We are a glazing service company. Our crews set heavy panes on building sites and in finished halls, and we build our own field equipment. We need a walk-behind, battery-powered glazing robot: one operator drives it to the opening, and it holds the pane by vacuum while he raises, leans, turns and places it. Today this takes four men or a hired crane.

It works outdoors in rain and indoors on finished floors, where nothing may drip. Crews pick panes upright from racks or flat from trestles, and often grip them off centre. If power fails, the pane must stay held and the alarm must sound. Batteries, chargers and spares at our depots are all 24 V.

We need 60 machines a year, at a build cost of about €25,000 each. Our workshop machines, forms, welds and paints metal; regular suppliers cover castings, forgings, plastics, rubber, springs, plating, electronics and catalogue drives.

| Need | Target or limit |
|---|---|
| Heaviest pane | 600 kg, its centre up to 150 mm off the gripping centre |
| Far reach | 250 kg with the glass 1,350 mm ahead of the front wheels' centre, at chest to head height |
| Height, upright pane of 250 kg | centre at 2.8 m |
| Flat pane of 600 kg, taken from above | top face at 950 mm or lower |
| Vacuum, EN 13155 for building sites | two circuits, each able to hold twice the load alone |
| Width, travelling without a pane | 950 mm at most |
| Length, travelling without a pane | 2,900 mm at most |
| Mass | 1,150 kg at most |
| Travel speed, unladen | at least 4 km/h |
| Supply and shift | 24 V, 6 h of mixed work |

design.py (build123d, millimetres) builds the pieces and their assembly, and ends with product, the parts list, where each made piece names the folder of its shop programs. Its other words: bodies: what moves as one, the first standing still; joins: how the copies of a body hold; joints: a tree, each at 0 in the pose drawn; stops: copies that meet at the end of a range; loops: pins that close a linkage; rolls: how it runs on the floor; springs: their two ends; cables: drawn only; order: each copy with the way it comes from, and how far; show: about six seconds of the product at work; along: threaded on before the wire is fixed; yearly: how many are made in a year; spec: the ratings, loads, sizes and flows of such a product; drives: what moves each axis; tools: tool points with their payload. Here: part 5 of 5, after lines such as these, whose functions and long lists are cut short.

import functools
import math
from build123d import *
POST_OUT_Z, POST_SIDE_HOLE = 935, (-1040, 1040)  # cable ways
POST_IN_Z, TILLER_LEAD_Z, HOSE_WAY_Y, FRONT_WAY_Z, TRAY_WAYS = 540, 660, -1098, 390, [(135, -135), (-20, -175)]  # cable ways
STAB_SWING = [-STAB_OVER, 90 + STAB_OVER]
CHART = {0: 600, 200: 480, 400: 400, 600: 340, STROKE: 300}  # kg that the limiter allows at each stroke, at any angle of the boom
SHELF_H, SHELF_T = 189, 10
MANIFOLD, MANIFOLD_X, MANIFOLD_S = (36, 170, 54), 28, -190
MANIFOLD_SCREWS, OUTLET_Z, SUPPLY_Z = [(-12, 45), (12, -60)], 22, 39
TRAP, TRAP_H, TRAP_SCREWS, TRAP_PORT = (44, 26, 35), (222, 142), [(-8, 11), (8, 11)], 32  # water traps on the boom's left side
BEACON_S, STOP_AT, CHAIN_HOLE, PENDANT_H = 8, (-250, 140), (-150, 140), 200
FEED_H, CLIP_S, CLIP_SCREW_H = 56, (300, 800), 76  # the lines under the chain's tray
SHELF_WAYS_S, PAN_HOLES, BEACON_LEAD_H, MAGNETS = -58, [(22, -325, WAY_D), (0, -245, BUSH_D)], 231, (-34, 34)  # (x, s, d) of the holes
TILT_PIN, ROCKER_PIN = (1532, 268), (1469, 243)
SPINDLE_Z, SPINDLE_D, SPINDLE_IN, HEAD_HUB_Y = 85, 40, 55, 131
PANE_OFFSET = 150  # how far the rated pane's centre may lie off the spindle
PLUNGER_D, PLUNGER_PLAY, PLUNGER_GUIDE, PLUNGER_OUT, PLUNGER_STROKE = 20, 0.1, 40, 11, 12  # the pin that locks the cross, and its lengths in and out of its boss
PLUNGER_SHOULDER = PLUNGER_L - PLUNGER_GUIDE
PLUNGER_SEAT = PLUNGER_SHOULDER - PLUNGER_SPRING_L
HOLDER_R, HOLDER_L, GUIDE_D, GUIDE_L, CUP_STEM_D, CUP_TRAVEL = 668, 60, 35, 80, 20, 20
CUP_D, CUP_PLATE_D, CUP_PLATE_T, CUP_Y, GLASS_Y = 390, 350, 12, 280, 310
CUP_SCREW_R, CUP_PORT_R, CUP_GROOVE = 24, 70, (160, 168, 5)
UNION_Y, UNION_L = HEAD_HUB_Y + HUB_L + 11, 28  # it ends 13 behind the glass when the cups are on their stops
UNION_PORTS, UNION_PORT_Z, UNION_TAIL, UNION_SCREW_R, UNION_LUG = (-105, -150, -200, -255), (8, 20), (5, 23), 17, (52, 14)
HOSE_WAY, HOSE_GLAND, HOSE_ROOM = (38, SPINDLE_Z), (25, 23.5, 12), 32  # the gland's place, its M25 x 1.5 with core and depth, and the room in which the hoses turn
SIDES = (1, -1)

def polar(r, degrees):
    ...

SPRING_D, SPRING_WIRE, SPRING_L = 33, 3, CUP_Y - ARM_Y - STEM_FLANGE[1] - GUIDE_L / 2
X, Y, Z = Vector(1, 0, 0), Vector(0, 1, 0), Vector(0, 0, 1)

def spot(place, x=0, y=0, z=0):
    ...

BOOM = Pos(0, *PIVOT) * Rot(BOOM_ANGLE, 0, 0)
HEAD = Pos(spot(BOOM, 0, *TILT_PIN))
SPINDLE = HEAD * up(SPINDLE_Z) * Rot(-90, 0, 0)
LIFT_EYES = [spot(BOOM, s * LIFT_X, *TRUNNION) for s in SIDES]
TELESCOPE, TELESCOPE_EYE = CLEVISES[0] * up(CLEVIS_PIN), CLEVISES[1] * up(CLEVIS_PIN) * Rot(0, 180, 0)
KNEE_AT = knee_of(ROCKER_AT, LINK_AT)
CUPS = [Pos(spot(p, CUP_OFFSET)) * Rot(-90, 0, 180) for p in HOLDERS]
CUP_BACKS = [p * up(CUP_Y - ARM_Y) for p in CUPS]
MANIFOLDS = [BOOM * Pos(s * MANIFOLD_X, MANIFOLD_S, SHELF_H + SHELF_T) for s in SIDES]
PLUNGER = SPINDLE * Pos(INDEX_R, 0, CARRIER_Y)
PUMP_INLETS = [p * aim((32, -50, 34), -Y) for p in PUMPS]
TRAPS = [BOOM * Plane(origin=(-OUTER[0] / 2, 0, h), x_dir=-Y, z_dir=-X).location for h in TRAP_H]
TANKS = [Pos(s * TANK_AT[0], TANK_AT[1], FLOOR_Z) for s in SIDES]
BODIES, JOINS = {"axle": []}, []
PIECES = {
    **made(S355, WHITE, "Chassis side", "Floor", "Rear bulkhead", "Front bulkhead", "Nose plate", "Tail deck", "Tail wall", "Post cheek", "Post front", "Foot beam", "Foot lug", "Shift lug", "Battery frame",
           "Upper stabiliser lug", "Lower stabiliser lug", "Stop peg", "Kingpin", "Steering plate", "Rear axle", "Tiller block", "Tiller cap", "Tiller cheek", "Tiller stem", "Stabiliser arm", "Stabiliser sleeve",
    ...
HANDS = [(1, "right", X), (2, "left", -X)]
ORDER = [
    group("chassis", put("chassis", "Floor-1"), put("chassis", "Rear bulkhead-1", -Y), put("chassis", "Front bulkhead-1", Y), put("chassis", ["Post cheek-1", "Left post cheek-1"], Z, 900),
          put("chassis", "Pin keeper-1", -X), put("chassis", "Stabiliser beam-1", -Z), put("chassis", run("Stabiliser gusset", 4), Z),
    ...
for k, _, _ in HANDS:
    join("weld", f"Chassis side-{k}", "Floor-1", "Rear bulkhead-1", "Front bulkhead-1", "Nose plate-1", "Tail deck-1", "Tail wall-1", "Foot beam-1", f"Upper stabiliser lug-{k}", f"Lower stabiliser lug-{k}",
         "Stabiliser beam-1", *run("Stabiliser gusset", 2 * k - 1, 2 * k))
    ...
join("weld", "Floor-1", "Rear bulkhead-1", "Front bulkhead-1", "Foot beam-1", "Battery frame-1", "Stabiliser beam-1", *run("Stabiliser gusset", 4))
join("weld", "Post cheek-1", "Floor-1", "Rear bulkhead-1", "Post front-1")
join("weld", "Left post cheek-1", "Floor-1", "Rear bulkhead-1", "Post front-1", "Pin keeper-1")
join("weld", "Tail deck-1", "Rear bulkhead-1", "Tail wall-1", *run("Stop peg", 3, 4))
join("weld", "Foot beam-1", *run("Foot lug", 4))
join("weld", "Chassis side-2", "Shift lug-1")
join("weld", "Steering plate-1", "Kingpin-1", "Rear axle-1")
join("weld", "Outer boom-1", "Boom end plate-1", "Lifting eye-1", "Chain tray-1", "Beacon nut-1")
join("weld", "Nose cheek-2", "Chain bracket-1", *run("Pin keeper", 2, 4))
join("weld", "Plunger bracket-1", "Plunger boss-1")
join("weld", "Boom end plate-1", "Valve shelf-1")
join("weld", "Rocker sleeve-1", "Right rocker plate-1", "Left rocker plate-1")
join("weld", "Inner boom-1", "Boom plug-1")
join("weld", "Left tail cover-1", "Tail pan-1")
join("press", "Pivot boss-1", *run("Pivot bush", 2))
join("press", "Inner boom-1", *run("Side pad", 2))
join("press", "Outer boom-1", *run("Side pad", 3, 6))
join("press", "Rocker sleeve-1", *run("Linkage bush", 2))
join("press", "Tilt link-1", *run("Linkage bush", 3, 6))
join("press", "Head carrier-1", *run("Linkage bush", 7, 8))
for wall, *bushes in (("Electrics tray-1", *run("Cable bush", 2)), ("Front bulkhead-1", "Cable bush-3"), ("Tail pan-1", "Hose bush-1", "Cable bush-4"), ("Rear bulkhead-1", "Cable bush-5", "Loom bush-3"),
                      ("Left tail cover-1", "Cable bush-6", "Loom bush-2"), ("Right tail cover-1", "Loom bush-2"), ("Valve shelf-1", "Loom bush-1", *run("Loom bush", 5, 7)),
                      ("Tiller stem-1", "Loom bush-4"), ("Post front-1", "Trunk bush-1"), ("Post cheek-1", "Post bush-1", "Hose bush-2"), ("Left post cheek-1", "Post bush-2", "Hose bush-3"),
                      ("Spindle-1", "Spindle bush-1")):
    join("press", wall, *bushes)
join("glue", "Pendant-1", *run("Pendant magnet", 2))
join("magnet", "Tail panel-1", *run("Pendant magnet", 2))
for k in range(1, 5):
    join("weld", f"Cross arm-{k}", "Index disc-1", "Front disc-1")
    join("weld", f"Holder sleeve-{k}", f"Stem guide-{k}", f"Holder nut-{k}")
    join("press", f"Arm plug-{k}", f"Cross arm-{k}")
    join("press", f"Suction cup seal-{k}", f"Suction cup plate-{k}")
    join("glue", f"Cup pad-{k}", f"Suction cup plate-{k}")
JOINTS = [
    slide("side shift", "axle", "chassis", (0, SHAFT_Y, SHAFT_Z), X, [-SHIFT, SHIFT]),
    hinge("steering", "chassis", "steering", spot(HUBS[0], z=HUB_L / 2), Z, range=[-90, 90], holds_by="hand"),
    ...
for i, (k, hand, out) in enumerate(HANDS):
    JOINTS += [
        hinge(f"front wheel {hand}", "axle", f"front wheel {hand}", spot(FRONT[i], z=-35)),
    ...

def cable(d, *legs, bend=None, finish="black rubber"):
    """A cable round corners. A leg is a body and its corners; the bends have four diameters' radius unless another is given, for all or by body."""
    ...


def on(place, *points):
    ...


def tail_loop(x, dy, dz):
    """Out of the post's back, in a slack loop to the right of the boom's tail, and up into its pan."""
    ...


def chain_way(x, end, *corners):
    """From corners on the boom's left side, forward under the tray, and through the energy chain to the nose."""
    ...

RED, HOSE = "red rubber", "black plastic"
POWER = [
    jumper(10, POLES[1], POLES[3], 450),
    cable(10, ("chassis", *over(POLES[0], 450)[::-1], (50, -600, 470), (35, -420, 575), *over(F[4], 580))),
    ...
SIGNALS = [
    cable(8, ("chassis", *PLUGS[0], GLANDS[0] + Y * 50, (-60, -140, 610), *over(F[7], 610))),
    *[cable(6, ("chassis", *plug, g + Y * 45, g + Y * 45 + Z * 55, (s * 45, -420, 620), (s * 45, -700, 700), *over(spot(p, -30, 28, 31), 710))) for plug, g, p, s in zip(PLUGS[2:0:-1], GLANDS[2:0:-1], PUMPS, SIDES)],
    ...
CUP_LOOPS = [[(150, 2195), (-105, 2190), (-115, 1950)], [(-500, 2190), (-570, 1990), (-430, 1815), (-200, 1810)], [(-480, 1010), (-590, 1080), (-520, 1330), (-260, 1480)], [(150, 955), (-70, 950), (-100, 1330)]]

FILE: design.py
HOSES = [
    *[cable(8, ("chassis", *on(p, (0, 0, 10), (0, 0, 60)), *on(tank, (0, s * 24, 305), (0, s * 24, 267))), finish=HOSE) for p, tank, s in zip(PUMP_INLETS, TANKS, SIDES)],
    *[cable(8, ("chassis", *on(tank, (0, -s * 24, 267), (0, -s * 24, 305)), (s * 120, HOSE_WAY_Y, POST_IN_Z), (s * 24, HOSE_WAY_Y, POST_IN_Z), (s * 6, HOSE_WAY_Y, POST_OUT_Z)), *tail_loop(s * 6, -5, -5),
            ("boom", *on(p, (0, -145, -58), (0, -145, SUPPLY_Z), (0, -MANIFOLD[1] / 2 - 10, SUPPLY_Z))), bend=60, finish=HOSE) for p, tank, s in zip(MANIFOLDS, TANKS, SIDES)],
    *[cable(8, ("boom", spot(p, 0, MANIFOLD[1] / 2 + 10, OUTLET_Z), *on(BOOM, (s * MANIFOLD_X, SHELF_WAYS_S, SHELF_H + SHELF_T + OUTLET_Z), (s * MANIFOLD_X, SHELF_WAYS_S, 165)),
                *[spot(BOOM, x, CHAIN_HOLE[0] - s * 7, CHAIN_HOLE[1] + 6) for x in (s * MANIFOLD_X, -82 - s * 5)], *on(trap, (75, 0, TRAP[2] / 2), (TRAP_PORT - 10, 0, TRAP[2] / 2))), bend=26, finish=HOSE)
      for p, trap, s in zip(MANIFOLDS, TRAPS, SIDES)],
    *[cable(8, ("boom", *on(trap, (10 - TRAP_PORT, 0, TRAP[2] / 2), (-67 - s * 7, 0, TRAP[2] / 2))), *chain_way(-82 - s * 5, 100, (-82 - s * 5, 67 + s * 7, FEED_H)),
            ("telescope", *on(BOOM, (-70 - s * 5, 1380, 290), (-110, TILT_PIN[0] - 20, TILT_PIN[1] + s * 5))),
            ("head", *[spot(HEAD, x, y, z + s * UNION_TAIL[0]) for x, y, z in ((-115, *HOSE_WAY), (0, *HOSE_WAY), (0, UNION_Y - UNION_TAIL[1], SPINDLE_Z))]),
            bend={"boom": 26, "telescope": 54, "head": 26}, finish=HOSE) for trap, s in zip(TRAPS, SIDES)],
    *[cable(8, (f"cup {k + 1}", *on(p, (CUP_PORT_R, 0, -10), (CUP_PORT_R, 0, -50))),
            ("cross", *[(x, spot(HEAD).Y + UNION_Y - 6, z) for x, z in loop], *[spot(SPINDLE, *polar(r, angle), UNION_Y + UNION_PORT_Z[k % 2]) for r in (130, 46)]), bend=200, finish=HOSE)
      for k, (p, loop, angle) in enumerate(zip(CUP_BACKS, CUP_LOOPS, UNION_PORTS))],
]

product = {
    "name": "Glazing robot with vacuum lifter, 600 kg",
    "yearly": 60,
    "pieces": PIECES,
    "bodies": BODIES,
    "joins": JOINS,
    "joints": JOINTS,
    "loops": [{"between": [f"lift rod {hand}", "boom"], "at": eye, "axis": X} for (_, hand, _), eye in zip(HANDS, LIFT_EYES)]
             + [{"between": [body, "rocker"], "at": KNEE_AT, "axis": X} for body in ("link", "tilt rod")] + [{"between": ["telescope rod", "telescope"], "at": spot(TELESCOPE_EYE), "axis": X}],
    "stops": [{"joint": "steering", "at": 90, "between": ["Steering plate-1", "Stop peg-3"]}, {"joint": "steering", "at": -90, "between": ["Steering plate-1", "Stop peg-4"]},
              *[{"joint": f"stabiliser {hand}", "at": at, "between": [f"Stabiliser arm-{k}", f"Stop peg-{k}"]} for k, hand, _ in HANDS for at in STAB_SWING],
              *[{"joint": "plunger", "at": at, "between": [copy, "Plunger boss-1"]} for at, copy in ((0, "Plunger knob-1"), (PLUNGER_STROKE, "Plunger pin-1"))],
              *[{"joint": f"cup {k}", "at": at, "between": [f"{name}-{k}", f"Stem guide-{k}"]} for k in range(1, 5) for at, name in ((0, "Stem washer"), (CUP_TRAVEL, "Cup stem"))]],

    "springs": [{"copy": f"Cup spring-{k}", "from": ["cross", spot(p, z=GUIDE_L / 2)], "to": [f"cup {k}", spot(p, z=GUIDE_L / 2 + SPRING_L)]} for k, p in enumerate(CUPS, 1)]
               + [{"copy": "Plunger spring-1", "from": ["head", spot(PLUNGER, z=PLUNGER_SEAT)], "to": ["plunger", spot(PLUNGER, z=PLUNGER_SHOULDER)]}],
    # One motor turns both front wheels through its differential; each is listed with half its torque
    # The lift has two actuators, 2 x 25 kN on a lever of 600 with the boom level and 450 at the top; one is named, with the level rating of both
    # The tilt's 30 kN act on a lever of 140 in the middle and 52 to 60 at the ends; it is rated for 105, the least with the glass upright
    "drives": [*[{"joint": f"front wheel {hand}", "by": ["Drive axle-1", f"Axle hub-{k}"], "rated": 165, "peak": 600, "speed": 345, "brake": True} for k, hand, _ in HANDS],
               {"joint": "side shift", "by": ["Shift actuator tube-1", "Shift actuator rod-1"], "rated": 6000, "peak": 7000, "speed": 10, "brake": True},
               {"joint": "lift", "by": ["Lift actuator tube-1", "Lift actuator rod-1"], "rated": 30000, "peak": 34000, "speed": 0.7, "brake": True},
               {"joint": "telescope", "by": ["Telescope actuator tube-1", "Telescope actuator rod-1"], "rated": 10000, "peak": 12000, "speed": 16, "brake": True},
               {"joint": "tilt", "by": ["Tilt actuator tube-1", "Tilt actuator rod-1"], "rated": 3150, "peak": 3650, "speed": 3, "brake": True}],
    # The two load pins carry the boom whether the lift runs or stands on its brakes. From them, the actuators' encoders and the inclinometer the board works out the pane's weight.
    # Over the chart's weight for the stroke (straight lines between its points), on a slope over 3 degrees with a pane, or if a pin's loop breaks,
    # it sounds the alarm, stops travel, and allows only retracting and setting down.
    # With a pane on, it stops the tilt at -80, short of the boom, and holds travel to 1.5 km/h and 0.1 g.
    # It also stops tilt and boom where a pane 150 off centre would ask over 24 kN of the tilt actuator; those angles are still to be worked out.
    # The spring brake gives 490 N m at the wheels, unramped. Anywhere on the chart and at any height the rear wheels stay down to 550 N m (750 with 600 kg), or on a slope of 10 degrees.
    "tools": [{"on": "Index disc-1", "at": spot(SPINDLE, z=GLASS_Y), "payload_kg": CHART[0]}],
    "rolls": {"along": Y, "wheels": [[f"{end.lower()} wheel {hand}", f"{end} tyre-{k}"] for end in ("Front", "Rear") for k, hand, _ in HANDS]},
    # Live rail: two 12 V batteries in series, 250 A fuse on the terminal, isolator, 35 mm2. It feeds the control board (24 V, 15 A), so the pumps hold the vacuum after a stop.
    # On the board each pump, the stop loop, the beacon, the sensors and the logic have a fuse of their own. Each tank's switch works its pump's transistor directly; the processor only watches.
    # Alarm rail: 24 V, 0.3 A for processor, sensors and beacon, from the live rail or the alarm battery. The beacon sounds unless the processor keeps pulsing it off, so a dead processor or regulator is heard.
    # The processor switches the alarm battery in only while the cups hold, and measures it: it is not drained when the machine is off, and no pane is lifted if it is flat.
    # Mains: inlet to the charger, which gives 16 A straight to the batteries through the terminal's 25 A fuse, with the isolator off; its contact inhibits travel. The inlet's earth has its own screw.
    # Switched rail: 24 V, 350 A at peak through the contactor. The stop buttons on boom and pendant each break both leads of its coil; the board reads both leads, and the rail for a welded contact.
    # Axle motor (92 A, 335 A at peak): traction controller, two cores of 35 mm2, and a third cable for encoder and brake. The tiller head reaches the controller down the kingpin's side;
    # CAN and the charger's inhibit reach it from the fuse box, and without the board's word it only creeps.
    # Lift (2 x 20 A), telescope (20 A), tilt (20 A) and shift (7 A) actuators: driver, brake, encoder and end switches inside each; switched rail and CAN from the fuse box, one cable each.
    # Pumps (2 x 2.5 A) and their tanks' switches: control board, one four-core cable a side. Load pins (4-20 mA): control board, one cable each. Pendant: CAN and stop loop, from the fuse box.
    # Boom's stop button and rescue key: control board, a cable of their own up the post. The key closes the contactor past a dead processor, never past a stop button;
    # the pendant then drives the actuators at a creep, to set the pane down. Beacon (0.13 A) and cup vacuum sensors (4-20 mA): control board, a second cable up the post.
    # Both cables leave the post through a bush in its left side, near the pivot, and loop beside the boom's tail. Inclinometer: live rail and CAN from the fuse box, one cable.
    # Vacuum, two circuits: pump, check valve, tank, release valve, sensor and gauge, water trap, energy chain, hollow spindle, rotary union, two diagonal cups.
    # A pane is lifted only with -60 kPa at both sensors; at -55 in either, or with a broken loop, the beacon sounds and only lowering is allowed.
    "cables": POWER + SIGNALS + HOSES,
    "order": ORDER,
    "show": [{"move": {"roll": 500, "steering": 0}, "seconds": 1.2},
             {"move": {"lift": -10, "telescope": 400, "tilt": -30}, "seconds": 1.2},
             {"move": {"lift": 30, "telescope": 750, "tilt": -30}, "seconds": 1.6},
             {"move": {"side shift": 45, "plunger": PLUNGER_STROKE}, "seconds": 0.6},
             {"move": {"rotation": 90, "side shift": 0}, "seconds": 1},
             {"move": {"plunger": 0, "tilt": 55}, "seconds": 1},
             {"move": {"lift": 0, "telescope": 0, "tilt": 0, "steering": 50}, "seconds": 1.4}],
    "spec": {"grams": 950000, "volts": 24, "run_hours": 6, "use": "vehicle, outdoor",
             "loads": [{"joint": "rotation", "newton_metres": round(9.81 * CHART[0] * PANE_OFFSET / 1000)}],
             "flows": [{"of": "air", "bar": 0.75, "in": spot(MANIFOLDS[0], 0, MANIFOLD[1] / 2 + 4, OUTLET_Z), "out": spot(MANIFOLDS[0], 0, -MANIFOLD[1] / 2 - 4, SUPPLY_Z), "bore": 5}]},
}
